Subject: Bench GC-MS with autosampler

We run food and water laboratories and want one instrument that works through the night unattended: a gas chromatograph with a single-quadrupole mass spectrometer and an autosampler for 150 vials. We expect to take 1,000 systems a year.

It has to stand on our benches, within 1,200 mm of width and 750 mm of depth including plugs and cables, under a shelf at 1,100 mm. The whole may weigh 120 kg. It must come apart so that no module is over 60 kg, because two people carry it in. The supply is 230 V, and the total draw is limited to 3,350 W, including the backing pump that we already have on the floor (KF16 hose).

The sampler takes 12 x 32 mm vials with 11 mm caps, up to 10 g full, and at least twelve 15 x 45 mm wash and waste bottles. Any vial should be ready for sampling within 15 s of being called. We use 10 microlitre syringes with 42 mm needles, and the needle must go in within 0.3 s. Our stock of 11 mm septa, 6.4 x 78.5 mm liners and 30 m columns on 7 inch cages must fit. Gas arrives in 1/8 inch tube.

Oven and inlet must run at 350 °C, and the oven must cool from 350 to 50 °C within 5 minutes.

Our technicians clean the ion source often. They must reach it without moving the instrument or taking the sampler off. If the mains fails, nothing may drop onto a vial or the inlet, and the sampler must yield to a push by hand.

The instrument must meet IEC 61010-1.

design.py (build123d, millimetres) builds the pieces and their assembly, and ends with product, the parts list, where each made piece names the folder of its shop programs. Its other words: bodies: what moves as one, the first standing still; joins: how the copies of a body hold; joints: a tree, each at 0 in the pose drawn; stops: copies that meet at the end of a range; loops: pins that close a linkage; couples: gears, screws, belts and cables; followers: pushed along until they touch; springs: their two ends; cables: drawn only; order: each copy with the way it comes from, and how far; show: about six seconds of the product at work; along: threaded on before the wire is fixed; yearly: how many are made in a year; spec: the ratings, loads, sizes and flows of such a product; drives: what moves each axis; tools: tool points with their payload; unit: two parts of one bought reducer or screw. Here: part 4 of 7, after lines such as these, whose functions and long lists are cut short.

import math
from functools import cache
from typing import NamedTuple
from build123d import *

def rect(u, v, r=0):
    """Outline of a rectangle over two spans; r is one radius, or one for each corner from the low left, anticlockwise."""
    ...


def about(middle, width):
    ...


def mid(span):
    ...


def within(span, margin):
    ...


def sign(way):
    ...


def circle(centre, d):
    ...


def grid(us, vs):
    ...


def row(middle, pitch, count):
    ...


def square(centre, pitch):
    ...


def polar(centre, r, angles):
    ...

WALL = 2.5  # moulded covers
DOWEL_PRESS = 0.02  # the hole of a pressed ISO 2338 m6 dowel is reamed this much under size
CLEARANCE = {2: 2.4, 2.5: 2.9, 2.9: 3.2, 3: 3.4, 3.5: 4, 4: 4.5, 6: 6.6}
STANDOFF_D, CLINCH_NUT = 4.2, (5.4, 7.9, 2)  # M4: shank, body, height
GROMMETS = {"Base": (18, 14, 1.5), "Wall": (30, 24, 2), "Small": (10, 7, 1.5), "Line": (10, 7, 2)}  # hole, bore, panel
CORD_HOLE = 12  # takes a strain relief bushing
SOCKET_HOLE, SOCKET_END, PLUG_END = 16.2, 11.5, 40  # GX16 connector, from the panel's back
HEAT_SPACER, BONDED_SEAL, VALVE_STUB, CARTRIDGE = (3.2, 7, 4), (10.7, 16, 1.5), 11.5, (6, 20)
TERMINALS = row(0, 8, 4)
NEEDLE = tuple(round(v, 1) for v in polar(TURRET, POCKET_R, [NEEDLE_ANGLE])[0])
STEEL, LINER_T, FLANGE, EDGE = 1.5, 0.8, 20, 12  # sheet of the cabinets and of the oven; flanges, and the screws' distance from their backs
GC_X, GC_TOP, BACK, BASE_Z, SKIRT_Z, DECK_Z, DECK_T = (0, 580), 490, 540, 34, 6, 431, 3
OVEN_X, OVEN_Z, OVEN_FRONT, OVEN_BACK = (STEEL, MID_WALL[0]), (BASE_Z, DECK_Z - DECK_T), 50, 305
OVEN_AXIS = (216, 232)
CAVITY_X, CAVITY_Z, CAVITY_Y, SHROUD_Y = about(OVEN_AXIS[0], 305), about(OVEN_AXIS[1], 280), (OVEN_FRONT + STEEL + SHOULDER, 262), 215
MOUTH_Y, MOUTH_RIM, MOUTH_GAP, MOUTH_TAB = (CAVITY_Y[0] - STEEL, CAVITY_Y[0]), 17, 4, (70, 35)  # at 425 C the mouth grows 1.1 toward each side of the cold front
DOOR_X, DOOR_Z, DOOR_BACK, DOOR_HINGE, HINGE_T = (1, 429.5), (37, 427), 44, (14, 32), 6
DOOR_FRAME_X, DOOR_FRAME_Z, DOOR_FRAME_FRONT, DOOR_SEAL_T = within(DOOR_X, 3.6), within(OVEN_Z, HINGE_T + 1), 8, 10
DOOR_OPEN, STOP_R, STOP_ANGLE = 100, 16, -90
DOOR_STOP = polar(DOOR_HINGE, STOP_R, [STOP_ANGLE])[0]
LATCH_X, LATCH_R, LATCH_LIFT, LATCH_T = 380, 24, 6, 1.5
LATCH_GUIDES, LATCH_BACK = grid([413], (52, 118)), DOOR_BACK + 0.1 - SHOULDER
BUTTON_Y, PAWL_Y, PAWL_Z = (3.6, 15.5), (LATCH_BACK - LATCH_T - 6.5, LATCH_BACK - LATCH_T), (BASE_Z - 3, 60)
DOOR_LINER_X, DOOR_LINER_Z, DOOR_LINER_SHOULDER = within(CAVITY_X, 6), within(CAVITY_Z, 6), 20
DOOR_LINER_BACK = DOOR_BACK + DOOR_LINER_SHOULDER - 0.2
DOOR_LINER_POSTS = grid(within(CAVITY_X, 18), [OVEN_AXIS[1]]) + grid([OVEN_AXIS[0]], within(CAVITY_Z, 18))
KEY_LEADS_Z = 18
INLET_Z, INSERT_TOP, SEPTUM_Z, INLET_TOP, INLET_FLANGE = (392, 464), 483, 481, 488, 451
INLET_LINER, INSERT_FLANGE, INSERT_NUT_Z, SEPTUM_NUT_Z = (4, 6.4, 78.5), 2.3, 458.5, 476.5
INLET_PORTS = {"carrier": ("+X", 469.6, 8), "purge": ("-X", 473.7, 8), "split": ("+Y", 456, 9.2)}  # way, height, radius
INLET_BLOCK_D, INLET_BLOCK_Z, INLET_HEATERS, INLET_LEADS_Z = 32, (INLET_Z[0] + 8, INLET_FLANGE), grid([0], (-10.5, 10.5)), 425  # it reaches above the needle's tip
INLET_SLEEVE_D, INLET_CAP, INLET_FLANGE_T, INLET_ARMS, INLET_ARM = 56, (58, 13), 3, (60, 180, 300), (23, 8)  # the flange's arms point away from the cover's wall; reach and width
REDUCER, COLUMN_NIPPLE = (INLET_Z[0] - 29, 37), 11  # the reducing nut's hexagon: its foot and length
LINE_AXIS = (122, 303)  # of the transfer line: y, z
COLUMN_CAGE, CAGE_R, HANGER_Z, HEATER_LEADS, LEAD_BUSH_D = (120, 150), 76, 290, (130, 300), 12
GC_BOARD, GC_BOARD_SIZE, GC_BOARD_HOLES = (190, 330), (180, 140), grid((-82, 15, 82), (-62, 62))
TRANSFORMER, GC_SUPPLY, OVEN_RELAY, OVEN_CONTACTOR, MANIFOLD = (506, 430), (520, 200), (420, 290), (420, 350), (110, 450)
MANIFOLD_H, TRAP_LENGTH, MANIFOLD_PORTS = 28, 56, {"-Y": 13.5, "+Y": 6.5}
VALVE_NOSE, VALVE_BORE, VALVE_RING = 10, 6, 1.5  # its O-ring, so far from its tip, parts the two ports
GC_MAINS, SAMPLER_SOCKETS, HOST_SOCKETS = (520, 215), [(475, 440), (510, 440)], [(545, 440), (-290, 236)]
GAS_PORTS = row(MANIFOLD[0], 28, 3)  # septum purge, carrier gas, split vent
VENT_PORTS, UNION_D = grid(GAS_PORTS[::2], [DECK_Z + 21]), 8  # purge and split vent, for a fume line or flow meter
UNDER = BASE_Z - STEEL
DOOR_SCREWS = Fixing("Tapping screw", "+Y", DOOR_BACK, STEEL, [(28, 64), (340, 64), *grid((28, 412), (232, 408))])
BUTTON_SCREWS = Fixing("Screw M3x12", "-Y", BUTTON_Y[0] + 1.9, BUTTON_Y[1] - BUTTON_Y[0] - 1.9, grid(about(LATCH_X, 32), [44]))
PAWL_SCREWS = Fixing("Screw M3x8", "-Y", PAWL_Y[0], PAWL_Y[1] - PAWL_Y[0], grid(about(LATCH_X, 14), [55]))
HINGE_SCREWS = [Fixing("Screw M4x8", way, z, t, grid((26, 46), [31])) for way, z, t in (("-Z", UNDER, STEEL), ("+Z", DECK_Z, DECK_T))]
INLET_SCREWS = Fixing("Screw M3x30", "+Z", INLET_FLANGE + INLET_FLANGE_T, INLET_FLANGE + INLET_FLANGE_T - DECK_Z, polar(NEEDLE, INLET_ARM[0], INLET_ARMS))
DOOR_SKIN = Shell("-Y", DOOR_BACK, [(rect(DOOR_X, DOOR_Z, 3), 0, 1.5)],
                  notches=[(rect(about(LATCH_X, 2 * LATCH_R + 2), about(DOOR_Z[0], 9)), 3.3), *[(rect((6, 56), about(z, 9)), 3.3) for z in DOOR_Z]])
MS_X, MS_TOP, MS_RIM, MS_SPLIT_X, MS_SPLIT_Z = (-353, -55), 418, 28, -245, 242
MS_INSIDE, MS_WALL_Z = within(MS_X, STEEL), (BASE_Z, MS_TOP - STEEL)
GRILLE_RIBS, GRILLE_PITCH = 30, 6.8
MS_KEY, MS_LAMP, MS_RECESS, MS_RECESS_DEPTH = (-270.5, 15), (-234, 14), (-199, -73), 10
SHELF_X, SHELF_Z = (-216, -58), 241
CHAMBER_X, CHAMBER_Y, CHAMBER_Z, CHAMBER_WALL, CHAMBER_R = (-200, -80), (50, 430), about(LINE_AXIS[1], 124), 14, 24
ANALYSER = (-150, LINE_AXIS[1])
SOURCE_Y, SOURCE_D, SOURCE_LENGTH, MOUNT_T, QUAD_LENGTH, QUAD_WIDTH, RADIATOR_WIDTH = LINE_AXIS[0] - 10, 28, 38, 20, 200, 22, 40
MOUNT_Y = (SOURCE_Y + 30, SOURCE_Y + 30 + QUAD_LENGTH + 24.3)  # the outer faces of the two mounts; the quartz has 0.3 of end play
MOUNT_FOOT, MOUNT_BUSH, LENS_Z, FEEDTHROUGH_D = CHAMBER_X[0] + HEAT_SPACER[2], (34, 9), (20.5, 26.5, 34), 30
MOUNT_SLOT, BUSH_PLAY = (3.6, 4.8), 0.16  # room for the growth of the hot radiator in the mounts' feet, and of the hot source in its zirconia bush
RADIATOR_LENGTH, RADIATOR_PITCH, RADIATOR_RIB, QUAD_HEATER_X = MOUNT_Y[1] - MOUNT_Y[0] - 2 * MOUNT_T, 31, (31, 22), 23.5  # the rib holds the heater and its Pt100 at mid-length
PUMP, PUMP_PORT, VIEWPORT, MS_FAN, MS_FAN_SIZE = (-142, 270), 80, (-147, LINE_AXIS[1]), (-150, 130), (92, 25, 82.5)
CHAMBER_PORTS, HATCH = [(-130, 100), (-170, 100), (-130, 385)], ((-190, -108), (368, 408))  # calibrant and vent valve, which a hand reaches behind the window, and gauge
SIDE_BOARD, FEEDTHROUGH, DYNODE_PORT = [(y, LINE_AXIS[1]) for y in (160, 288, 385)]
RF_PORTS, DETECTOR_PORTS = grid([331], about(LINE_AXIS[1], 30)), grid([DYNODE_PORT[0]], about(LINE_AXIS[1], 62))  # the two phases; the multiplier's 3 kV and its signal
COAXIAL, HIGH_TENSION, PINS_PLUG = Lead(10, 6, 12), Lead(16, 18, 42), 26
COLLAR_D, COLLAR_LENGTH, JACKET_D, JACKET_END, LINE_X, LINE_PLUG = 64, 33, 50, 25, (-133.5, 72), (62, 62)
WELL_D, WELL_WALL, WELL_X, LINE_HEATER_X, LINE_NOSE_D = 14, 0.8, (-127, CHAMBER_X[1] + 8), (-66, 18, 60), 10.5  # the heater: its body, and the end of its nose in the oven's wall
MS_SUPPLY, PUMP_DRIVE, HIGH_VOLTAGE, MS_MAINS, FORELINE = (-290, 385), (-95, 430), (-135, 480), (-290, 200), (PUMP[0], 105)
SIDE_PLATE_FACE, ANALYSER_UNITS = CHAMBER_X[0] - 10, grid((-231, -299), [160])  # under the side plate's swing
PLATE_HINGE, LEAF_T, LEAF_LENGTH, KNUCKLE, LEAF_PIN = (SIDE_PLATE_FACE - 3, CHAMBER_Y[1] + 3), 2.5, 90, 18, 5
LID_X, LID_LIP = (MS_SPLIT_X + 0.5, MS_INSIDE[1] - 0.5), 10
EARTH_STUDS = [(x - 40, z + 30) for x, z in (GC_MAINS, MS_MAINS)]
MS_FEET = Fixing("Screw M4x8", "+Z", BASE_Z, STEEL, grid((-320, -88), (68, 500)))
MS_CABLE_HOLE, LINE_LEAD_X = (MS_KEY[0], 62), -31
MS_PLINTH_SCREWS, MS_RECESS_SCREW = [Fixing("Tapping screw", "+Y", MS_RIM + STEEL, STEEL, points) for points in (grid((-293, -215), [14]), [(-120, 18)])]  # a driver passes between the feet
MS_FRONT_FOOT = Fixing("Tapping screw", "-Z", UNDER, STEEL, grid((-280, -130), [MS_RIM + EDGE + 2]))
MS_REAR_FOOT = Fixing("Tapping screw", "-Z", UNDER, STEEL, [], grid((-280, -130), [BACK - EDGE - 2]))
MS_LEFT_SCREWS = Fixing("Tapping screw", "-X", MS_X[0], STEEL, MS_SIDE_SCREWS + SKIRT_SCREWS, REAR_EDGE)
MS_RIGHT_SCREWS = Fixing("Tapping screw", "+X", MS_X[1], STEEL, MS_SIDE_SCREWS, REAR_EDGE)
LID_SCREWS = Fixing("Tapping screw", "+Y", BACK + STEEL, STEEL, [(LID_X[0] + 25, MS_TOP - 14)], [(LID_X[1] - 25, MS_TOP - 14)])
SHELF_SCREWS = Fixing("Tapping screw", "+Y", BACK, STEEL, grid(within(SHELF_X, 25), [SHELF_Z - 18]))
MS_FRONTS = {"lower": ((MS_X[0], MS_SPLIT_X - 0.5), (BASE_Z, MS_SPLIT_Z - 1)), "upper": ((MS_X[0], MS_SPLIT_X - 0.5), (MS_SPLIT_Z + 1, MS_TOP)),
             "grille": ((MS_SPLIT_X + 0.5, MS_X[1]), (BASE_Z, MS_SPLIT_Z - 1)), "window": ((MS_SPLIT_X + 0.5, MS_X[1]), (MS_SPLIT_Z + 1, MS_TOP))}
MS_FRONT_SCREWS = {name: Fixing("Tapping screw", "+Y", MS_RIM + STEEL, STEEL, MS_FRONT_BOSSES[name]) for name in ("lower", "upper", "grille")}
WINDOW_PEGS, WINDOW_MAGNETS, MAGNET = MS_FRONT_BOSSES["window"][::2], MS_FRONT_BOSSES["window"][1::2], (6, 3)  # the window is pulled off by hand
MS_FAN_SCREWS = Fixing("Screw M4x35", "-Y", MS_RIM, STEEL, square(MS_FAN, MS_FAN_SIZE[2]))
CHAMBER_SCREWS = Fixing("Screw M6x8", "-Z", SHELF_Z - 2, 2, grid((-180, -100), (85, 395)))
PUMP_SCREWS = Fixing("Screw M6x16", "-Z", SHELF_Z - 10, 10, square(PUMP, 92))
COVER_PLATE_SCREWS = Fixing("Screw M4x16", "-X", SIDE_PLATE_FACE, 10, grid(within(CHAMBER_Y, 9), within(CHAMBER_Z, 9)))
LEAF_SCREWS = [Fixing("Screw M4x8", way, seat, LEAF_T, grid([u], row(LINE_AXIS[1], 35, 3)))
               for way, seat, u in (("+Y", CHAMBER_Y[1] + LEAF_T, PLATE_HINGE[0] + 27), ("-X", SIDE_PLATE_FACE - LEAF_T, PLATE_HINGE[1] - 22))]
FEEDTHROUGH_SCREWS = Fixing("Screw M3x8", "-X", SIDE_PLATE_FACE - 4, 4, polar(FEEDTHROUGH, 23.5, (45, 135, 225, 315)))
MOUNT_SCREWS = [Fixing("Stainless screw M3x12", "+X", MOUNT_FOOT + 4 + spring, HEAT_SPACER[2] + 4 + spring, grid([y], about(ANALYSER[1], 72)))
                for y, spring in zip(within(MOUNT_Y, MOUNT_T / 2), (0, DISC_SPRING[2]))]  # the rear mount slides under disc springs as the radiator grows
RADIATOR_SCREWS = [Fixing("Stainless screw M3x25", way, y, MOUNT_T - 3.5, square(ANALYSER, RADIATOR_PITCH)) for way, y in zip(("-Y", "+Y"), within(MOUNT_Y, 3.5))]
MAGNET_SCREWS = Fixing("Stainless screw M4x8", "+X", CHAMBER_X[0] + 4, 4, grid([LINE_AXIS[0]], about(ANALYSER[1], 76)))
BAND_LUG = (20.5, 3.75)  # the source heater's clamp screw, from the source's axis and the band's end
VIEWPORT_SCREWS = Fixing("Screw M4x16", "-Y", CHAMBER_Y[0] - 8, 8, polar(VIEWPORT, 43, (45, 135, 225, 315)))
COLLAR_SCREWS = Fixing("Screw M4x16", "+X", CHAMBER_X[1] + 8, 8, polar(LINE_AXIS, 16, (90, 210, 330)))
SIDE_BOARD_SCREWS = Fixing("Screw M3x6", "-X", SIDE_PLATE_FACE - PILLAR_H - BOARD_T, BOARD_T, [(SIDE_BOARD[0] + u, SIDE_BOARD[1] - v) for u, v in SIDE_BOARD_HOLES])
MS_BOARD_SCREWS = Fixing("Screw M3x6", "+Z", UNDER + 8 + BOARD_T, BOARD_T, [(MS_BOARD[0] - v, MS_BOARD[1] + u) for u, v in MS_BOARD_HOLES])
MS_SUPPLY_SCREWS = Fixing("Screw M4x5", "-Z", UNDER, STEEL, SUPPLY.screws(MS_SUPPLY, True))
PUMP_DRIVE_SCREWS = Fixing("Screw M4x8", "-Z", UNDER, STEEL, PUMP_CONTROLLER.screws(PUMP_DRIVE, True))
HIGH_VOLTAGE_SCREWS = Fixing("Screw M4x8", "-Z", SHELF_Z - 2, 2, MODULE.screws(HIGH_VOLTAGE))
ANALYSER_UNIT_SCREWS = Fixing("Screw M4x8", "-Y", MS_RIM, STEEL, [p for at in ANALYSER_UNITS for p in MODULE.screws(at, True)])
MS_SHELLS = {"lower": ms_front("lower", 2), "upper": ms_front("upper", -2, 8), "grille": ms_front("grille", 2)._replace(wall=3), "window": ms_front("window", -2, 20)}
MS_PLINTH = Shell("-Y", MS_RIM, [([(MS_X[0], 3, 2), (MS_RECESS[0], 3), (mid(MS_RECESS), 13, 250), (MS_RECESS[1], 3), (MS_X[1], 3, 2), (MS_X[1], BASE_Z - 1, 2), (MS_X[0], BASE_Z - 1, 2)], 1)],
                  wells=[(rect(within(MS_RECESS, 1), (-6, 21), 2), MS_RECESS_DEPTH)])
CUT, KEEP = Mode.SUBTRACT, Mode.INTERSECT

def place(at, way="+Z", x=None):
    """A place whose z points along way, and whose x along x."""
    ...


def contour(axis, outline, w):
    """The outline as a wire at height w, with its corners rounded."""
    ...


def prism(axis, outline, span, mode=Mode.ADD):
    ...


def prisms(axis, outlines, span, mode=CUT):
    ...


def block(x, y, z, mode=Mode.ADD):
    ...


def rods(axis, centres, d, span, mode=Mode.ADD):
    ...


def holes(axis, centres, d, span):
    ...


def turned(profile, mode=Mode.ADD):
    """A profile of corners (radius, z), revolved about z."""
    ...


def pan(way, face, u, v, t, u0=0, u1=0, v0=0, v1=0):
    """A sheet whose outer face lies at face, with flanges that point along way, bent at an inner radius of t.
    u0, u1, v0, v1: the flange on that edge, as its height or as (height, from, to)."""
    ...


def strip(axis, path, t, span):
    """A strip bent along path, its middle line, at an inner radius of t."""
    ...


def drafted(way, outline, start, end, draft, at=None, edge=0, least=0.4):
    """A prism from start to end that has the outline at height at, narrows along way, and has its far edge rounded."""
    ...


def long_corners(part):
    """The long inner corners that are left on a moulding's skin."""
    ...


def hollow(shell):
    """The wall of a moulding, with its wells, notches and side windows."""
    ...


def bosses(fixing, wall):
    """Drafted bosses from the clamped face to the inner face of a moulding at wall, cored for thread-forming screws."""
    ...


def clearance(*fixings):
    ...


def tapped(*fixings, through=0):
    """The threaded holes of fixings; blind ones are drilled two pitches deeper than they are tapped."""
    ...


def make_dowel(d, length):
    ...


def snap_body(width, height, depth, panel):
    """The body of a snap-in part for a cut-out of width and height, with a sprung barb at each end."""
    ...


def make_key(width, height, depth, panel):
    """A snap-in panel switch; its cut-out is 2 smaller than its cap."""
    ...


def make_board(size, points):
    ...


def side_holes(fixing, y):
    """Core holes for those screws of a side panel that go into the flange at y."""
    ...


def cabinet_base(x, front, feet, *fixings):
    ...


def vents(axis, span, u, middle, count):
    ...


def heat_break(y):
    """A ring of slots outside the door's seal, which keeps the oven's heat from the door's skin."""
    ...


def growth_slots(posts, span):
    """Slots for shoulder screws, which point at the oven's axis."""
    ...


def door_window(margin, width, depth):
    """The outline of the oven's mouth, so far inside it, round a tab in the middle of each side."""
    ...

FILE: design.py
def make_door_frame():
    depth = DOOR_BACK - DOOR_FRAME_FRONT
    with BuildPart() as frame:
        pan("-Y", DOOR_BACK, DOOR_FRAME_X, DOOR_FRAME_Z, STEEL, u0=depth, u1=depth, v0=(depth, DOOR_FRAME_X[0] + 2 * STEEL, LATCH_X - LATCH_R - 3), v1=depth)
        holes("Z", [DOOR_HINGE], 8.2, DOOR_Z)
        with BuildSketch(Plane.XY.offset(DOOR_Z[0])):
            SlotArc(CenterArc(DOOR_HINGE, STOP_R, STOP_ANGLE - 1, DOOR_OPEN + 0.5), 6.3)  # ends the door's swing
        extrude(amount=DOOR_Z[1] - DOOR_Z[0], mode=CUT)
        prism("Y", door_window(-3, 16, 24), about(DOOR_BACK, 4), CUT)  # the frame ends under the seal, out of the oven's air
        holes("Y", DOOR_LINER_POSTS, 3, about(DOOR_BACK, 4))
        heat_break(DOOR_BACK)
        prisms("Y", [rect(about(x, 4.2), (z - 2, z + LATCH_LIFT + 2), 2) for x, z in LATCH_GUIDES], about(DOOR_BACK, 4))
        clearance(DOOR_SCREWS)
    return frame.part


def make_door_plate():
    """Welded to the edges of the frame's flanges, it closes the door to a box that is stiff in twist."""
    y = (DOOR_FRAME_FRONT - LINER_T, DOOR_FRAME_FRONT)
    with BuildPart() as plate:
        prism("Y", rect(DOOR_FRAME_X, DOOR_FRAME_Z, 2), y)
        prism("Y", rect(about(LATCH_X, 2 * LATCH_R + 6), (BASE_Z, PAWL_Z[1]), 4), y, CUT)  # for the latch's button
        holes("Y", DOOR_SCREWS.points, 9, y)  # the skin's bosses pass through these
    return plate.part


def make_door_skin():
    with BuildPart() as skin:
        hollow(DOOR_SKIN)
        bosses(DOOR_SCREWS, WALL)
    return skin.part


def make_door_insulation():
    with BuildPart() as slab:
        block((40, 400), (DOOR_FRAME_FRONT, DOOR_BACK - STEEL), (84, 404))
        prism("Y", door_window(8, 18, 25), (DOOR_BACK - STEEL, DOOR_LINER_BACK - LINER_T))  # fills the liner
        holes("Y", DOOR_LINER_POSTS, 6, (DOOR_BACK - 5, DOOR_BACK))
    return slab.part


def make_door_liner():
    """The door's hot face. It floats on four shoulder screws, in slots that point at its middle."""
    with BuildPart() as liner:
        pan("-Y", DOOR_LINER_BACK, DOOR_LINER_X, DOOR_LINER_Z, LINER_T, *[16] * 4)
        growth_slots(DOOR_LINER_POSTS, about(DOOR_LINER_BACK, 2))
    return liner.part


def make_door_seal():
    """Drawn free; the shut door presses it down to 8."""
    y = (MOUTH_Y[0] - DOOR_SEAL_T, MOUTH_Y[0])
    with BuildPart() as seal:
        prism("Y", rect(within(CAVITY_X, -14), within(CAVITY_Z, -14), 16), y)
        prism("Y", rect(within(CAVITY_X, -4), within(CAVITY_Z, -4), 6), y, CUT)
    return seal.part


def make_door_switch():
    """Drawn as the shut door presses its plunger."""
    with BuildPart() as switch:
        add(make_key(14, 14, 20, STEEL))
        turned([(0, 0), (2.5, 0), (2.5, OVEN_FRONT - DOOR_BACK, 1.5), (0, OVEN_FRONT - DOOR_BACK)])
    return switch.part


def make_power_key():
    with BuildPart() as key:
        add(make_key(42, 9, 14, WALL))
        prisms("Z", [rect(about(x, 0.8), about(0, 10)) for x in about(0, 18)], (2.2, 3))  # two grooves frame its middle
    return key.part


@cache
def make_hinge_block():
    (x, y), z = DOOR_HINGE, (0, HINGE_T)
    with BuildPart() as hinge:
        prism("Z", [(x - 7, DOOR_STOP[1] - 6.5, 6), (x + 7, DOOR_STOP[1] - 6.5, 6), (x + 7, y - 8, 4), (x + 38, y - 8, 4), (x + 38, y + 7, 4), (x - 7, y + 7, 6)], z)
        holes("Z", [DOOR_HINGE], 8 - DOWEL_PRESS, z)
        holes("Z", [DOOR_STOP], 6 - DOWEL_PRESS, z)
        holes("Z", HINGE_SCREWS[0].points, 4, z)
    return hinge.part


def make_latch():
    """It is lifted by its round button, and drops by its weight."""
    front, back, top, (x, low), (_, high) = BUTTON_Y[1] + LATCH_T / 2, LATCH_BACK - LATCH_T / 2, 68, *LATCH_GUIDES
    with BuildPart() as latch:
        strip("X", [(front, BASE_Z + 4), (front, top), (back, top), (back, BASE_Z + 2)], LATCH_T, about(LATCH_X, 2 * LATCH_R))
        prism("Y", [(LATCH_X, low - 7), (x + 7, low - 7, 3), (x + 7, high + 7, 3), (x - 7, high + 7, 3), (x - 7, top - 7), (LATCH_X, top - 7)], about(back, LATCH_T))  # the tail that guides it
        holes("Y", LATCH_GUIDES, 3, about(back, 2))
        holes("Y", PAWL_SCREWS.points, 6.5, about(front, 2))  # for the driver
        tapped(BUTTON_SCREWS, PAWL_SCREWS, through=LATCH_T)
    return latch.part


def make_latch_button():
    """A fingertip goes into its hollow, and lifts it."""
    with BuildPart() as button:
        prism("Y", rect(about(LATCH_X, 2 * LATCH_R), (BASE_Z - LATCH_R, 49), (LATCH_R, LATCH_R, 2, 2)), BUTTON_Y)
        prism("Y", rect(about(LATCH_X, 2 * LATCH_R - 12), (BASE_Z - LATCH_R + 3, BASE_Z - 2), (15, 15, 3.5, 3.5)), (BUTTON_Y[0], BUTTON_Y[1] - 2), CUT)
        holes("Y", BUTTON_SCREWS.points, 6.5, (BUTTON_Y[0], BUTTON_SCREWS.seat))
        clearance(BUTTON_SCREWS)
    return button.part


def make_latch_pawl():
    """Its slope rides up as the door shuts; its upright face holds the door, and slides out of the base's slot without pressing the seal further."""
    (y0, y1), (z0, z1) = PAWL_Y, PAWL_Z
    with BuildPart() as pawl:
        prism("X", [(y0, z0), (y0 + 1, z0), (y1, BASE_Z + 2), (y1, z1), (y0, z1)], about(LATCH_X, 26))
        clearance(PAWL_SCREWS)
    return pawl.part


@cache
def make_shoulder_screw(shoulder):
    with BuildPart() as screw:
        turned([(0, -shoulder - 3), (1.5, -shoulder - 3), (1.5, -shoulder), (2, -shoulder), (2, 0), (3.5, 0), (3.5, 2.5), (0, 2.5)])
        with BuildSketch(Plane.XY.offset(2.5)):
            RegularPolygon(1, 6, major_radius=False)
        extrude(amount=-1.5, mode=CUT)
    return screw.part


def inlet_ports(z, *names):
    """The gas lines are brazed into these; z is the height of the piece's origin."""
    for way, high, r in (INLET_PORTS[name] for name in names):
        holes(way, [(0, high - z)], 1.6, (0, r * sign(way)))


def make_inlet_body():
    """Its flange's underside lies on z = 0. The liner stands out of it, with its O-ring in the cone of the mouth; the split flow returns outside the liner."""
    low, top, nut = [z - INLET_FLANGE for z in (*INLET_Z, INSERT_NUT_Z)]
    with BuildPart() as body:
        turned([(3.5, low), (5.2, low), (5.2, low + 2), (6, low + 2.8), (6, low + 8), (5.2, low + 8), (5.2, low + 10), (6, low + 10), (6, INLET_FLANGE_T), (9.2, INLET_FLANGE_T), (9.2, nut),
                (10, nut), (10, top - 0.8), (9.2, top), (5.3, top), (3.5, top - 1.8)])
        inlet_ports(INLET_FLANGE, "split")
    return body.part


def inlet_arms(margin):
    """The outline of the inlet's flange, so much larger."""
    reach, width = INLET_ARM
    with BuildSketch(mode=Mode.PRIVATE) as arms:
        Circle(11 + margin)
        with PolarLocations(reach / 2, len(INLET_ARMS), INLET_ARMS[0]):
            SlotCenterToCenter(reach, width + 2 * margin)
    return arms.sketch


def make_inlet_flange():
    """Three slim arms, welded under the body's shoulder, which carry little heat outward."""
    with BuildPart() as flange:
        extrude(inlet_arms(0), amount=INLET_FLANGE_T)
        holes("Z", [(0, 0)], 12.2, (0, INLET_FLANGE_T))
        holes("Z", polar((0, 0), INLET_ARM[0], INLET_ARMS), CLEARANCE[3], (0, INLET_FLANGE_T))
    return flange.part


def make_inlet_cap():
    """Covers the flange and its screws, and is lifted off to change the liner."""
    d, high = INLET_CAP
    with BuildPart() as cap:
        turned(rect((13.5, d / 2), (0, high)))
        extrude(inlet_arms(0.4), amount=6.5, mode=CUT)
        block((-2, 6), (0, d), (0, high), CUT)  # for the split line
    return cap.part


def make_inlet_insert():
    """Presses the liner's O-ring. Carrier gas enters beside the liner's mouth; a little rises through the needle's guide, and takes the septum's bleed out by the purge port."""
    mouth = INLET_Z[0] + INLET_LINER[2] + 0.8
    top, septum, nut, roof, floor = [z - INLET_Z[1] for z in (INSERT_TOP, SEPTUM_Z, SEPTUM_NUT_Z, mouth, mouth + 1.5)]
    with BuildPart() as insert:
        turned([(3.5, 0), (9.2, 0), (9.2, INSERT_FLANGE), (8, INSERT_FLANGE), (8, nut - 1.6), (7.2, nut - 1.6), (7.2, nut), (8, nut), (8, top - 2.8), (7.2, top - 2), (7.2, top),
                (5.6, top), (5.6, septum), (2, septum), (2, floor), (0.75, floor), (0.75, roof), (3.5, roof)])
        inlet_ports(INLET_Z[1], "carrier", "purge")
    return insert.part


def make_insert_nut():
    thread, lip = INLET_Z[1] - INSERT_NUT_Z, INLET_Z[1] + INSERT_FLANGE - INSERT_NUT_Z
    with BuildPart() as nut:
        turned([(10, 0), (13, 0), (13, lip + 1.5), (12.5, lip + 2), (8.25, lip + 2), (8.25, lip), (9.5, lip), (9.5, thread), (10, thread)])
    return nut.part


def make_inlet_insulation():
    span = (0, INLET_FLANGE - DECK_Z)
    with BuildPart() as sleeve:
        turned(rect((INLET_BLOCK_D / 2 + 1, INLET_SLEEVE_D / 2), span))
        holes("Z", [(x - NEEDLE[0], y - NEEDLE[1]) for x, y in INLET_SCREWS.points], HEAT_SPACER[1] + 0.4, span)
    return sleeve.part


def make_gold_seal():
    with BuildPart() as seal:
        turned(rect((0.4, 5), (0, 1.5)))
        block(about(0, 6.9), about(0, 0.8), (1.2, 1.5), CUT)  # lets the split flow under the liner
    return seal.part


def make_septum():
    with BuildPart() as septum:
        turned(rect((0.3, 5.5), (0, 3)))  # the needle's prick closes by itself, and is drawn open
    return septum.part


def make_septum_nut():
    top, press = INLET_TOP - SEPTUM_NUT_Z, SEPTUM_Z + 2.6 - SEPTUM_NUT_Z
    with BuildPart() as nut:
        turned([(8, 0), (11, 0), (11, top - 3), (8, top), (3, top), (0.75, top - 2.25), (0.75, press), (7.5, press), (7.5, 5), (8, 5)])
    return nut.part


def make_reducing_nut():
    """The column nut presses its ferrule into the mouth of the nipple."""
    top, end = REDUCER[1], -COLUMN_NIPPLE
    with BuildPart() as nut:
        with BuildSketch():
            RegularPolygon(8, 6, major_radius=False)
        extrude(amount=top)
        turned([(7.8, 0), (9.5, 0), (9.5, 1)], CUT)
        turned([(0, end), (2.3, end), (3, end + 0.7), (3, -2), (2.3, -2), (2.3, 0), (0, 0)])
        turned([(0, end), (0, top), (6, top), (6, top - 7), (5.5, top - 7), (5.5, top - 9.5), (2.25, top - 9.5), (2.25, 3), (1, 3), (1, end + 0.87), (1.5, end)], CUT)
    return nut.part


def make_inlet_heater_block():
    length = INLET_BLOCK_Z[1] - INLET_BLOCK_Z[0] - 0.3
    with BuildPart() as heater:
        turned(rect((6.05, INLET_BLOCK_D / 2), (0, length)))
        holes("Z", INLET_HEATERS, CARTRIDGE[0], (0, length))
        for _, y in INLET_HEATERS:
            holes("Y", [(0, INLET_LEADS_Z - INLET_BLOCK_Z[0])], 3.5, (y, 2 * y))  # the cartridge's leads leave here
            holes("Y", [(0, CARTRIDGE[1] - 3)], 3, (y, 2 * y))
    return heater.part

@cache
def make_cartridge():
    return make_dowel(CARTRIDGE[0] - 0.04, CARTRIDGE[1])


@cache
def make_o_ring(bore, cord):
    with BuildPart() as ring:
        Torus((bore + cord) / 2, cord / 2)
    return ring.part


@cache
def make_fitting(tube=1.6):
    """A compression fitting for a gas line, with an M5 stub that points to -z."""
    with BuildPart() as fitting:
        with BuildSketch():
            RegularPolygon(4.5, 6, major_radius=False)
        extrude(amount=12)
        rods("Z", [(0, 0)], 5, (-6, 0))
        holes("Z", [(0, 0)], 1.7, (-6, 12))
        holes("Z", [(0, 0)], tube + 0.1, (2, 12))
    return fitting.part


@cache
def make_vent_union():
    """The panel's inner face lies on z = 0; the line comes from below."""
    with BuildPart() as union:
        for flats, length in ((9, 16), (12, 6)):
            with BuildSketch():
                RegularPolygon(flats / 2, 6, major_radius=False)
            extrude(amount=-length)
        rods("Z", [(0, 0)], UNION_D, (0, 16))
        holes("Z", [(0, 0)], 1.7, (-16, 16))
        holes("Z", [(0, 0)], 3.3, (6, 16))
    return union.part


@cache
def make_valve(d, height, nose=0):
    """A valve or gauge on an M10 stub; a cartridge valve has a nose that reaches so much further, into its seat's bore."""
    end, r = -VALVE_STUB - nose, VALVE_BORE / 2 - 0.1
    groove = [(r, end + VALVE_RING - 0.7), (r - 0.7, end + VALVE_RING - 0.7), (r - 0.7, end + VALVE_RING + 0.7), (r, end + VALVE_RING + 0.7)]
    tip = [(1, end), (r - 0.3, end), (r, end + 0.3), *groove, (r, -VALVE_STUB)] if nose else [(1, end)]
    with BuildPart() as valve:
        turned([*tip, (5, -VALVE_STUB), (5, 0), (8.5, 0), (8.5, 5), (d / 2, 5), (d / 2, height, 2), (0, height), (0, 3), (1, 3)])
        if nose:
            holes("Y", [(0, -VALVE_STUB - 4.5)], 2, (-3, 3))
    return valve.part


def make_vent_trap():
    with BuildPart() as trap:
        turned([(0.8, -6), (2.5, -6), (2.5, 0), (5, 0), (7.5, 6), (7.5, TRAP_LENGTH - 6), (4, TRAP_LENGTH), (0.8, TRAP_LENGTH)])
    return trap.part


def make_manifold():
    """The rear port of each channel reaches the front one only through its valve."""
    ports = grid([x - MANIFOLD[0] for x in GAS_PORTS], [0])
    with BuildPart() as manifold:
        block(about(0, 104), about(0, 40), (0, MANIFOLD_H))
        for d, floor in ((10, 17), (8.5, 12), (VALVE_BORE, 4)):
            holes("Z", ports, d, (floor, MANIFOLD_H))
        with Locations(*[(*p, 4) for p in ports]):
            Cone(0, VALVE_BORE / 2 - 0.1, 1.75, align=(Align.CENTER, Align.CENTER, Align.MAX), mode=CUT)
        for way, z in MANIFOLD_PORTS.items():
            for d, end in ((5, 12), (4.2, 0)):
                holes("Y", [(x, z) for x, _ in ports], d, (20 * sign(way), end * sign(way)))
        holes("Z", grid((-44, 44), [0]), 4, (0, 7))
        holes("Z", grid((-44, 44), [0]), 3.3, (0, 9))
    return manifold.part


def make_column_hanger():
    back, front, arm = SHROUD_Y - STEEL / 2, COLUMN_CAGE[0] - 6, HANGER_Z - STEEL / 2
    with BuildPart() as hanger:
        strip("X", [(back, HANGER_Z + 32), (back, arm), (front, arm), (front, HANGER_Z + 8)], STEEL, about(OVEN_AXIS[0], 16))
    return hanger.part


def make_column():
    depth = COLUMN_CAGE[1] - COLUMN_CAGE[0]
    with BuildPart() as column:
        for z in (0, depth - 2):
            turned(rect((CAGE_R, CAGE_R + 12), (z, z + 2)))
        rods("Z", polar((0, 0), CAGE_R + 2, range(0, 360, 45)), 2, (0, depth))
        turned(rect((CAGE_R + 2.5, CAGE_R + 5), (4, depth - 4)))  # 30 m of capillary
    return column.part


def make_transformer():
    with BuildPart() as transformer:
        block(about(0, 110), about(0, 110), (0, 10))
        block(about(0, 120), about(0, 70), (10, 140))
        prism("Z", rect(about(0, 78), about(0, 124), 18), (34, 116))
        holes("Z", square((0, 0), 90), 6, (0, 10))
    return transformer.part


@cache
def make_cased_unit(u):
    """Its terminal strip lies at +x."""
    end, top = u.length / 2, u.height
    with BuildPart() as unit:
        block(about(0, u.length), about(0, u.width), (0, top))
        block((end - 14, end), about(0, u.width), (top - 10, top), CUT)
        rods("Z", grid([end - 7], TERMINALS), 5, (top - 10, top - 7))
        holes("Z", u.holes, 4, (0, u.thread))
    return unit.part


@cache
def make_mains_inlet():
    with BuildPart() as inlet:
        block(about(0, 52), about(0, 32), (0, 2.5))
        snap_body(48, 28, 26, STEEL)
        prism("Z", rect((-20, 10), about(0, 21), 2), (-16, 2.5), CUT)
        for x, y in ((-11.5, -4), (1.5, -4), (-5, 4)):
            block(about(x, 5), about(y, 2), (-16, -2))
    return inlet.part


@cache
def make_earth_stud():
    with BuildPart() as stud:
        turned([(0, 0), (2, 0), (2, 11.5), (1.55, 12), (0, 12)])
    return stud.part


@cache
def make_ring_terminal():
    with BuildPart() as terminal:
        prism("Z", rect((-4, 12), about(0, 8), (4, 2, 2, 4)), (0, 0.8))
        holes("Z", [(0, 0)], 4.3, (0, 0.8))
        block((9, 18), about(0, 4), (0, 4))
    return terminal.part


@cache
def make_socket():
    """The panel's back lies on z = 0."""
    with BuildPart() as socket:
        turned([(0, -12), (5, -12), (5, -7.5), (8, -7.5), (8, -2.5), (9.5, -2.5), (9.5, 0), (8, 0), (8, SOCKET_END), (6.6, SOCKET_END), (6.6, 1), (0, 1)])
    return socket.part


@cache
def make_plug():
    """As plugged in, with its ring screwed home."""
    with BuildPart() as plug:
        turned([(0, 1), (6.45, 1), (6.45, SOCKET_END), (8, SOCKET_END), (8, 4.5), (9.5, 4.5), (9.5, 15), (8.5, 15), (8.5, 30), (5.5, 33), (5.5, PLUG_END), (0, PLUG_END)])
    return plug.part


def make_gc_main_board():
    return make_board(GC_BOARD_SIZE, tuple(GC_BOARD_HOLES))


# ---------------------------------------------------------------- mass spectrometer
def make_ms_base():
    with BuildPart() as base:
        cabinet_base(MS_INSIDE, MS_RIM, MS_FEET, MS_PLINTH_SCREWS, MS_RECESS_SCREW, MS_FRONT_FOOT, MS_REAR_FOOT, MS_SUPPLY_SCREWS, PUMP_DRIVE_SCREWS)
        holes("Z", MS_BOARD_SCREWS.points, STANDOFF_D, (UNDER, BASE_Z))
        holes("Z", [MS_CABLE_HOLE], GROMMETS["Base"][0], (UNDER, BASE_Z))
        holes("Y", [(MS_KEY[0], KEY_LEADS_Z)], GROMMETS["Base"][0], about(MS_RIM, 4))
    return base.part


def make_ms_plinth():
    with BuildPart() as plinth:
        hollow(MS_PLINTH)
        fillet(long_corners(plinth.part), WALL / 2)
        bosses(MS_PLINTH_SCREWS, 1 + WALL)
        bosses(MS_RECESS_SCREW, MS_RECESS_DEPTH + WALL)
        prism("Y", rect(about(MS_KEY[0], 19), about(MS_KEY[1], 10)), (0, 5), CUT)
        holes("Y", [MS_LAMP], 2.5, (0, 5))
    return plinth.part


def ms_wall(way, y, screw_y, foot):
    pan(way, y, MS_INSIDE, MS_WALL_Z, STEEL, FLANGE, FLANGE, FLANGE + 2, FLANGE)
    side_holes(MS_LEFT_SCREWS, screw_y)
    side_holes(MS_RIGHT_SCREWS, screw_y)
    tapped(foot)


def make_ms_bulkhead():
    with BuildPart() as bulkhead:
        ms_wall("+Y", MS_RIM, MS_RIM + EDGE, MS_FRONT_FOOT)
        holes("Y", [MS_FAN, VIEWPORT], 86, about(MS_RIM, 4))
        prism("Y", rect(*HATCH, 8), about(MS_RIM, 4), CUT)
        holes("Y", WINDOW_PEGS, 6.8, about(MS_RIM, 4))
        clearance(MS_FAN_SCREWS, ANALYSER_UNIT_SCREWS, *MS_FRONT_SCREWS.values())
    return bulkhead.part


def make_ms_rear_panel():
    face = about(BACK, 4)
    with BuildPart() as panel:
        ms_wall("-Y", BACK, BACK - EDGE, MS_REAR_FOOT)
        vents("Y", face, (-325, -225), 320, 10)
        vents("Y", face, (-325, -225), 110, 8)
        prism("Y", rect(about(MS_MAINS[0], 48), about(MS_MAINS[1], 28)), face, CUT)
        holes("Y", [FORELINE], 32, face)
        holes("Y", EARTH_STUDS[1:], 4, face)
        holes("Y", HOST_SOCKETS[1:], SOCKET_HOLE, face)
        clearance(SHELF_SCREWS)
        tapped(LID_SCREWS)
    return panel.part


def make_ms_shelf():
    z = (SHELF_Z - 2, SHELF_Z)
    with BuildPart() as shelf:
        pan("-Z", SHELF_Z, SHELF_X, (MS_RIM + STEEL, BACK - STEEL), 2, *[26] * 4)
        prism("Z", rect(about(PUMP[0], 116), about(PUMP[1], 116), 6), z, CUT)
        clearance(CHAMBER_SCREWS, HIGH_VOLTAGE_SCREWS)
        tapped(SHELF_SCREWS)
    return shelf.part


def make_ms_left_cover():
    x, top = MS_X[0] + STEEL / 2, MS_TOP - STEEL / 2
    with BuildPart() as cover:
        strip("Y", [(x, SKIRT_Z), (x, top), (MS_SPLIT_X - 0.5, top)], STEEL, (MS_RIM, BACK))
        vents("X", about(MS_X[0], 4), (320, 460), 110, 8)
        clearance(MS_LEFT_SCREWS)
    return cover.part


def make_analyser_cover():
    x = (MS_INSIDE[1], MS_X[1])
    with BuildPart() as cover:
        prism("X", rect((MS_RIM, BACK), (BASE_Z, MS_TOP - 0.5), 1), x)
        holes("X", [LINE_AXIS], COLLAR_D + 2, x)
        holes("X", [LINE_PLUG], CORD_HOLE, x)
        clearance(MS_RIGHT_SCREWS)
    return cover.part


def make_analyser_lid():
    """With its two rear screws out, it is lifted by its lips' depth and drawn out under the tray."""
    lip = (LID_LIP, *within((MS_RIM, BACK), FLANGE + 4))
    with BuildPart() as lid:
        pan("-Z", MS_TOP, LID_X, (MS_RIM, BACK + STEEL), STEEL, u0=lip, u1=lip, v1=FLANGE + 2)
        clearance(LID_SCREWS)
    return lid.part


def ms_front_panel(name):
    shell = MS_SHELLS[name]
    hollow(shell)
    bosses(MS_FRONT_SCREWS[name], 2 + shell.wall if name in ("lower", "grille") else 1.5)


def make_ms_lower_front():
    with BuildPart() as front:
        ms_front_panel("lower")
    return front.part


def make_ms_upper_front():
    with BuildPart() as front:
        ms_front_panel("upper")
    return front.part


def make_ms_window():
    d, high = MAGNET
    with BuildPart() as window:
        hollow(MS_SHELLS["window"])
        for points, outside, bore, end in ((WINDOW_PEGS, 6.3, 3.6, MS_RIM + 6), (WINDOW_MAGNETS, d + 3, d - 1, MS_RIM)):
            add([drafted("+Y", circle(p, outside), end, 0.5, 0.55) for p in points])
            add([drafted("+Y", circle(p, bore), end, 1.5, -0.55) for p in points], mode=CUT)
        holes("Y", WINDOW_MAGNETS, d + 0.1, (MS_RIM - high, MS_RIM))
    return window.part


@cache
def make_magnet():
    with BuildPart() as magnet:
        rods("Z", [(0, 0)], MAGNET[0], (0, MAGNET[1]))
    return magnet.part


def make_ms_grille():
    x, z = MS_FRONTS["grille"]
    grooves, (left, right) = row(mid(z), GRILLE_PITCH, GRILLE_RIBS - 1), sorted({u for u, _ in MS_FRONT_SCREWS["grille"].points})
    with BuildPart() as grille:
        ms_front_panel("grille")
        prisms("X", [[(1, h - 1.3), (3.4, h - 0.9), (3.4, h + 0.9), (1, h + 1.3)] for h in grooves], within(x, -1))
        prisms("Y", [rect(span, about(h, 1.6)) for h in grooves for span in ((x[0] + 5, left - 5), (left + 5, right - 5), (right + 5, x[1] - 5))], (3, 6))  # the fan draws through these
    return grille.part


def make_fan(side, depth, pitch, hole):
    r = side / 2 - 2
    with BuildPart() as fan:
        prism("Z", rect(about(0, side), about(0, side), (side - pitch) / 2), (0, depth))
        turned(rect((0.4 * r, r), (0, depth)), CUT)
        with PolarLocations(0.7 * r, 7):
            with Locations(Location((0, 0, depth / 2), (40, 0, 0))):
                Box(0.66 * r, 0.5 * r, 1.2)
        holes("Z", square((0, 0), pitch), hole, (0, depth))
    return fan.part


def seal_line(out):
    """The side plate's seal runs round the chamber's mouth; out: the distance from its middle line."""
    margin = CHAMBER_WALL - 4.5 - out
    return rect(within(CHAMBER_Y, margin), within(CHAMBER_Z, margin), CHAMBER_R + 4.5 + out)


def make_chamber():
    (x0, x1), (y0, _), (z0, z1) = CHAMBER_X, CHAMBER_Y, CHAMBER_Z
    with BuildPart() as chamber:
        block(CHAMBER_X, CHAMBER_Y, CHAMBER_Z)
        prism("X", seal_line(1.75), (x0, x0 + 2), CUT)
        prism("X", seal_line(-1.75), (x0, x0 + 2))
        prism("X", seal_line(-4.5), (x0, x1 - CHAMBER_WALL), CUT)
        holes("Z", [PUMP], PUMP_PORT, (z0, z0 + CHAMBER_WALL))
        holes("Y", [VIEWPORT], 50, (y0, y0 + CHAMBER_WALL))
        holes("Z", CHAMBER_PORTS, 10, (z1 - CHAMBER_WALL, z1))
        holes("X", [LINE_AXIS], WELL_D + 1, (x1 - CHAMBER_WALL, x1))
        tapped(CHAMBER_SCREWS, PUMP_SCREWS, COVER_PLATE_SCREWS, VIEWPORT_SCREWS, COLLAR_SCREWS, LEAF_SCREWS[0])
    return chamber.part


def make_chamber_seal():
    with BuildPart() as seal:
        with BuildSketch(Plane((CHAMBER_X[0] + 1, mid(CHAMBER_Y), CHAMBER_Z[0] + CHAMBER_WALL - 4.5), z_dir=(0, 1, 0))):
            Circle(1.3)
        sweep(path=contour("X", seal_line(0), CHAMBER_X[0] + 1))
    return seal.part


def make_analyser_plate():
    x = (SIDE_PLATE_FACE, CHAMBER_X[0])
    with BuildPart() as plate:
        block(x, CHAMBER_Y, within(CHAMBER_Z, 2))
        holes("X", [FEEDTHROUGH], FEEDTHROUGH_D, x)
        holes("X", RF_PORTS + DETECTOR_PORTS, COAXIAL.thread, x)
        holes("X", [DYNODE_PORT], HIGH_TENSION.thread, x)
        holes("X", SIDE_BOARD_SCREWS.points, 3, (x[0], x[0] + 6.8))
        holes("X", SIDE_BOARD_SCREWS.points, 2.5, (x[0], x[0] + 7.6))
        clearance(COVER_PLATE_SCREWS)
        tapped(*MOUNT_SCREWS, MAGNET_SCREWS, FEEDTHROUGH_SCREWS, LEAF_SCREWS[1])
    return plate.part


def knuckles(play):
    """The heights of the hinge's two outer knuckles."""
    low, high = about(LINE_AXIS[1], LEAF_LENGTH)
    return (low, low + KNUCKLE + play), (high - KNUCKLE - play, high)


def make_fixed_leaf():
    """Half of the side plate's hinge, which lies round the chamber's rear corner. Its screws are tightened with the plate screwed shut on its O-ring."""
    x, z = PLATE_HINGE[0], about(LINE_AXIS[1], LEAF_LENGTH)
    with BuildPart() as leaf:
        block((x, x + 35), (CHAMBER_Y[1], CHAMBER_Y[1] + LEAF_T), z)
        rods("Z", [PLATE_HINGE], 8, z)
        for span in knuckles(0.05):
            holes("Z", [PLATE_HINGE], 8.4, span)
        rods("Z", [PLATE_HINGE], LEAF_PIN, z)
        clearance(LEAF_SCREWS[0])
    return leaf.part


def make_moving_leaf():
    """Its knuckles stand far apart with little play, so that the plate's front edge drops 0.2 at most."""
    y, x = PLATE_HINGE[1], (SIDE_PLATE_FACE - LEAF_T, SIDE_PLATE_FACE)
    with BuildPart() as leaf:
        block(x, (y - 29, y - 4.3), about(LINE_AXIS[1], LEAF_LENGTH))
        for span in knuckles(0):
            block(x, (y - 5, CHAMBER_Y[1] - 0.1), span)
            rods("Z", [PLATE_HINGE], 8, span)
            holes("Z", [PLATE_HINGE], LEAF_PIN + 0.04, span)
        clearance(LEAF_SCREWS[1])
    return leaf.part


def feedthrough_pins(span, mode):
    rods("Z", polar((0, 0), 6, range(0, 360, 45)) + polar((0, 0), 12, [22.5 * k for k in range(16)]), 1.2, span, mode)


def make_feedthrough():
    """For heaters, sensors, filaments and lenses. The face of its flange lies on z = 0, with the O-ring's groove in it."""
    r = FEEDTHROUGH_D / 2 - 0.15
    with BuildPart() as body:
        turned([(0, -12), (r - 0.5, -12), (r, -11.5), (r, 0), (16.7, 0), (16.7, 1.5), (19.3, 1.5), (19.3, 0), (27, 0), (27, 4), (0, 4)])
        feedthrough_pins((-18, 13), Mode.ADD)
        holes("Z", polar((0, 0), 23.5, (45, 135, 225, 315)), CLEARANCE[3], (0, 4))
    return body.part


def make_feedthrough_plug():
    with BuildPart() as plug:
        turned([(0, 4), (16, 4), (16, PINS_PLUG - 6), (10, PINS_PLUG), (0, PINS_PLUG)])
        feedthrough_pins((4, 14), CUT)
    return plug.part


@cache
def make_lead_through(size):
    """One pin in a ceramic stand-off, in an earthed shell. Its shoulder lies on z = 0, on a bonded seal."""
    r, inner, top = size.thread / 2, -VALVE_STUB - size.ceramic, 6 + size.socket
    with BuildPart() as body:
        turned([(0, inner - 4), (0.6, inner - 4), (0.6, inner), (0.75 * r, inner, 1), (0.75 * r, -VALVE_STUB), (r, -VALVE_STUB), (r, top), (r - 2, top), (r - 2, 6), (0, 6)])
        with BuildSketch():
            RegularPolygon(r + 3.5, 6, major_radius=False)
        extrude(amount=6)
    return body.part


@cache
def make_lead_plug(size):
    """Its insulated nose fills the socket, whose depth is the creepage."""
    r, top = size.thread / 2, 6 + size.socket
    with BuildPart() as plug:
        turned([(0, 6), (r - 2.05, 6), (r - 2.05, top), (r, top), (r, top - 9), (r + 2, top - 9), (r + 2, top + 5), (4, top + 8), (4, size.end), (0, size.end)])
    return plug.part


@cache
def make_analyser_mount():
    """The ion path is the z axis; the quadrupole's end sits in the face at z = MOUNT_T."""
    foot, (width, length) = MOUNT_FOOT - ANALYSER[0], MOUNT_SLOT
    end = (MOUNT_T - width) / 2
    half = [(4, 43, 0), (4, 27, 4), (27 - foot, 27, 6)]
    with BuildPart() as mount:
        side = [(foot, 43), *[(foot + x, y, r) for x, y, r in half]]
        prism("Z", side + [(p[0], -p[1], *p[2:]) for p in side[::-1]], (0, MOUNT_T))
        prism("Z", rect(about(0, QUAD_WIDTH + 0.1), about(0, QUAD_WIDTH + 0.1), 3.2), (MOUNT_T - 8, MOUNT_T), CUT)
        holes("Z", [(0, 0)], MOUNT_BUSH[0] + 0.05, (0, MOUNT_BUSH[1]))
        holes("Z", [(0, 0)], 16, (0, MOUNT_T))
        holes("X", [(0, 4)], 3, (0, 27))
        holes("Z", square((0, 0), RADIATOR_PITCH), CLEARANCE[3], (0, MOUNT_T))
        holes("Z", square((0, 0), RADIATOR_PITCH), 6.5, (0, MOUNT_T - RADIATOR_SCREWS[0].grip))
        holes("Y", [(0, LENS_Z[2] + SOURCE_Y - MOUNT_Y[0])], 3.5, (-27, 0))  # for the entrance lens's lead
        prisms("X", [rect(about(y, width), (end, end + length), width / 2) for y in (-36, 36)], (foot, foot + 4))  # the slots run toward the radiator
    return mount.part


@cache
def make_mount_insulator():
    """Holds the source or the detector on two narrow lands, so that little heat passes to or from the mount."""
    r, (d, length) = (SOURCE_D + BUSH_PLAY) / 2, MOUNT_BUSH
    with BuildPart() as bush:
        turned([(r, 0), (d / 2, 0), (d / 2, length), (r - 1, length), (r - 1, length - 1), (r, length - 1), (r, length - 2), (r + 0.6, length - 2), (r + 0.6, 1), (r, 1)])
        holes("X", [(0, 4)], 3.5, (0, d))  # for the set screw
        holes("Y", [(0, 4)], 3.5, (-d, 0))  # for the entrance lens's lead
    return bush.part


def make_radiator():
    """Surrounds the quartz with one temperature, and is screwed to both mounts."""
    r, (rib, width), middle = RADIATOR_WIDTH / 2, RADIATOR_RIB, RADIATOR_LENGTH / 2
    half = [(rib, width / 2, 1), (r, width / 2, 1), (r, r, 4), (-r, r, 4)]
    with BuildPart() as radiator:
        prism("Z", half + [(x, -y, corner) for x, y, corner in half[::-1]], (0, RADIATOR_LENGTH))
        prism("Z", [polar((0, 0), math.hypot(r - 2, 8), [a + side * math.degrees(math.atan2(8, r - 2))])[0] + (2,) for a in range(0, 360, 90) for side in (-1, 1)], (0, RADIATOR_LENGTH), CUT)
        for end, way in ((0, 1), (RADIATOR_LENGTH, -1)):
            for d, depth in ((3, 9.5), (2.5, 11)):
                holes("Z", square((0, 0), RADIATOR_PITCH), d, (end, end + way * depth))
        holes("X", [(0, RF_PORTS[0][0] - MOUNT_Y[0] - MOUNT_T)], 14, (-r, 0))
        holes("Y", [(QUAD_HEATER_X, middle)], CARTRIDGE[0], about(0, width))
        holes("X", [(0, middle)], 3, (QUAD_HEATER_X, rib))
    return radiator.part


def make_quadrupole():
    """One quartz tube with four inward faces, which carry the electrodes."""
    lobe, waist = QUAD_WIDTH / 2 - 3.2, 7.8
    with BuildPart() as tube:
        with BuildSketch() as section:
            with BuildLine():
                for a in range(0, 360, 90):
                    start, tip, end = [polar(polar((0, 0), lobe * math.sqrt(2), [a + 45])[0], 3.2, [a + 45 + turn])[0] for turn in (-78, 0, 78)]
                    ThreePointArc(start, tip, end)
                    ThreePointArc(end, polar((0, 0), waist, [a + 90])[0], (-start[1], start[0]))
            make_face()
            offset(section.sketch, -1.8, mode=CUT)
        extrude(amount=QUAD_LENGTH)
    return tube.part


def make_source_body():
    r = SOURCE_D / 2
    with BuildPart() as body:
        turned([(7, 0), (r, 0), (r, SOURCE_LENGTH - 0.5), (r - 0.5, SOURCE_LENGTH), (11, SOURCE_LENGTH), (11, 16), (7, 16)])
        holes("X", [(0, 10)], 8, (0, r))  # interface socket
        holes("Y", [(0, 10)], 2.2, (-r, r))  # the filaments' electrons pass through these
        holes("X", [(0, 27)], 3, (-r, 0))
        holes("Y", grid([0], LENS_Z), 3.5, (-r, 0))  # for the lenses' leads
        for side in (-1, 1):
            holes("Y", [(0, 4.5)], 2, (0, side * r))
        holes("Z", polar((0, 0), 10.5, (45, 225)), 2, (0, 4.6))
        holes("Z", polar((0, 0), 10.5, (45, 225)), 1.6, (0, 5.4))
    return body.part


def make_source_heater_block():
    with BuildPart() as heater:
        turned(rect((3, SOURCE_D / 2), (0, 8)))
        holes("Z", polar((0, 0), 10.5, (45, 225)), CLEARANCE[2], (0, 8))
    return heater.part


def make_band_heater():
    r, (x, z) = SOURCE_D / 2, BAND_LUG
    with BuildPart() as band:
        turned(rect((r, r + 2.5), (0, 2 * z)))
        block((r + 1, x + 3.5), about(0, 8), (0, 2 * z))
        block((0, x + 3.5), about(0, 2), (0, 2 * z), CUT)
        holes("Y", [BAND_LUG], CLEARANCE[3], (-4, 0))
        holes("Y", [BAND_LUG], 3, (0, 4))
    return band.part


def make_repeller():
    with BuildPart() as repeller:
        turned([(0, -17), (1.2, -17), (1.5, -16.7), (1.5, 0), (6, 0), (6, 2), (0, 2)])
    return repeller.part


@cache
def make_repeller_insulator():
    with BuildPart() as insulator:
        turned([(1.55, -3.5), (2.95, -3.5), (2.95, 0), (5, 0), (5, 2), (1.55, 2)])
    return insulator.part


def make_extractor_insulator():
    with BuildPart() as insulator:
        turned([(6, 0), (10.95, 0), (10.95, 7), (9, 7), (9, 2), (6, 2)])
        holes("Y", [(0, LENS_Z[0] - 16)], 2, (-11, 0))
    return insulator.part


def lens(length, aperture):
    turned([(aperture / 2, 0), (8.7, 0), (8.96, 0.3), (8.96, length), (6, length), (6, 1), (aperture / 2, 1)])


def make_extractor_lens():
    with BuildPart() as extractor:
        lens(4.8, 3)
    return extractor.part


def make_focus_lens():
    with BuildPart() as focus:
        lens(4.8, 10)
    return focus.part


def make_entrance_lens():
    with BuildPart() as entrance:
        lens(5.8, 4)
    return entrance.part


@cache
def make_lens_insulator():
    """One of two half shells, whose ribs hold the focus and entrance lenses apart and keep the extractor in its cup."""
    with BuildPart() as insulator:
        turned([(7, 0), (10.95, 0), (10.95, 15), (7, 15), (7, 14), (9, 14), (9, 8), (7, 8), (7, 6), (9, 6), (9, 1), (7, 1)])
        block((-12, 0.1), about(0, 24), (0, 15), CUT)
        holes("Y", [(0, z - 23) for z in LENS_Z[1:]], 2, about(0, 24))
    return insulator.part


def make_interface_socket():
    with BuildPart() as socket:
        turned([(1.5, -6.5), (3.3, -6.5), (4, -5.8), (4, -2), (3.15, -2), (3.15, 0), (6, 0), (6, 6), (3.8, 6), (3.1, 5.3), (3.1, 2), (1.5, 2)])
    return socket.part


@cache
def make_filament():
    """Its origin lies on the source's axis, under its screw."""
    r = SOURCE_D / 2
    with BuildPart() as filament:
        block(about(0, 12), (-4, 10), (r - 1.2, r + 3))
        holes("Y", [(0, 0)], SOURCE_D, (-4, 10))
        holes("Z", [(0, 0)], 2.2, (0, r + 3))
        holes("Z", [(0, 5.5)], 4, (0, r + 2))
        rods("Z", grid((-4, 4), [7]), 1, (r + 3, r + 7))
    return filament.part


def make_source_magnet():
    x, y, z = CHAMBER_X[0], about(LINE_AXIS[0], 20), ANALYSER[1]
    with BuildPart() as magnet:
        block((x, x + 4), y, about(z, 88))
        for side in (-1, 1):
            block((x, ANALYSER[0] + 10), y, (z + side * 27, z + side * 32))
            rods("Z", [(ANALYSER[0], LINE_AXIS[0])], 16, (z + side * 22, z + side * 27))
        clearance(MAGNET_SCREWS)
    return magnet.part


def make_detector():
    with BuildPart() as detector:
        turned([(4, -8), (SOURCE_D / 2, -8), (SOURCE_D / 2, 6), (4, 6)])
        block(about(0, 34), about(0, 34), (2, 34))
        block(about(0, 26), about(0, 26), (6, 34), CUT)
        holes("Z", [(0, 0)], 8, (0, 6))
        rods("Y", [(0, 16)], 12, (6, 14))  # dynode
        with Locations(place((0, -26, 16), "+Y")):
            Cone(3, 8, 26, align=(Align.CENTER, Align.CENTER, Align.MIN))  # multiplier horn
    return detector.part


def make_viewport_frame():
    with BuildPart() as frame:
        turned([(25, 8), (25, 6), (35.2, 6), (35.2, 0), (50, 0), (50, 7), (49, 8)])
        holes("Z", polar((0, 0), 43, (45, 135, 225, 315)), CLEARANCE[4], (0, 8))
    return frame.part


def make_viewport_glass():
    with BuildPart() as glass:
        rods("Z", [(0, 0)], 70, (0, 4))
    return glass.part


def make_turbo_pump():
    """Its inlet flange's face lies on z = 0; the backing port points along y."""
    port = FORELINE[1] - SHELF_Z
    with BuildPart() as pump:
        prism("Z", rect(about(0, 112), about(0, 112), 10), (-10, 0))
        turned([(0, -170), (46, -170), (46, -110), (52, -104), (52, -10), (0, -10)])
        turned([(0, 0), (43, 0), (43, -100), (8.1, -100), (8.1, -150), (0, -150)], CUT)
        turned(rect((45, 48.5), (-2, 0)), CUT)
        rods("Y", [(0, port)], 20, (40, 75))
        rods("Y", [(0, port)], 30, (72, 75))  # KF16
        holes("Y", [(0, port)], 16, (20, 75))
        holes("Z", [(0, 25)], 12, (port, -100))
        holes("Z", square((0, 0), 92), CLEARANCE[6], (-10, 0))
    return pump.part
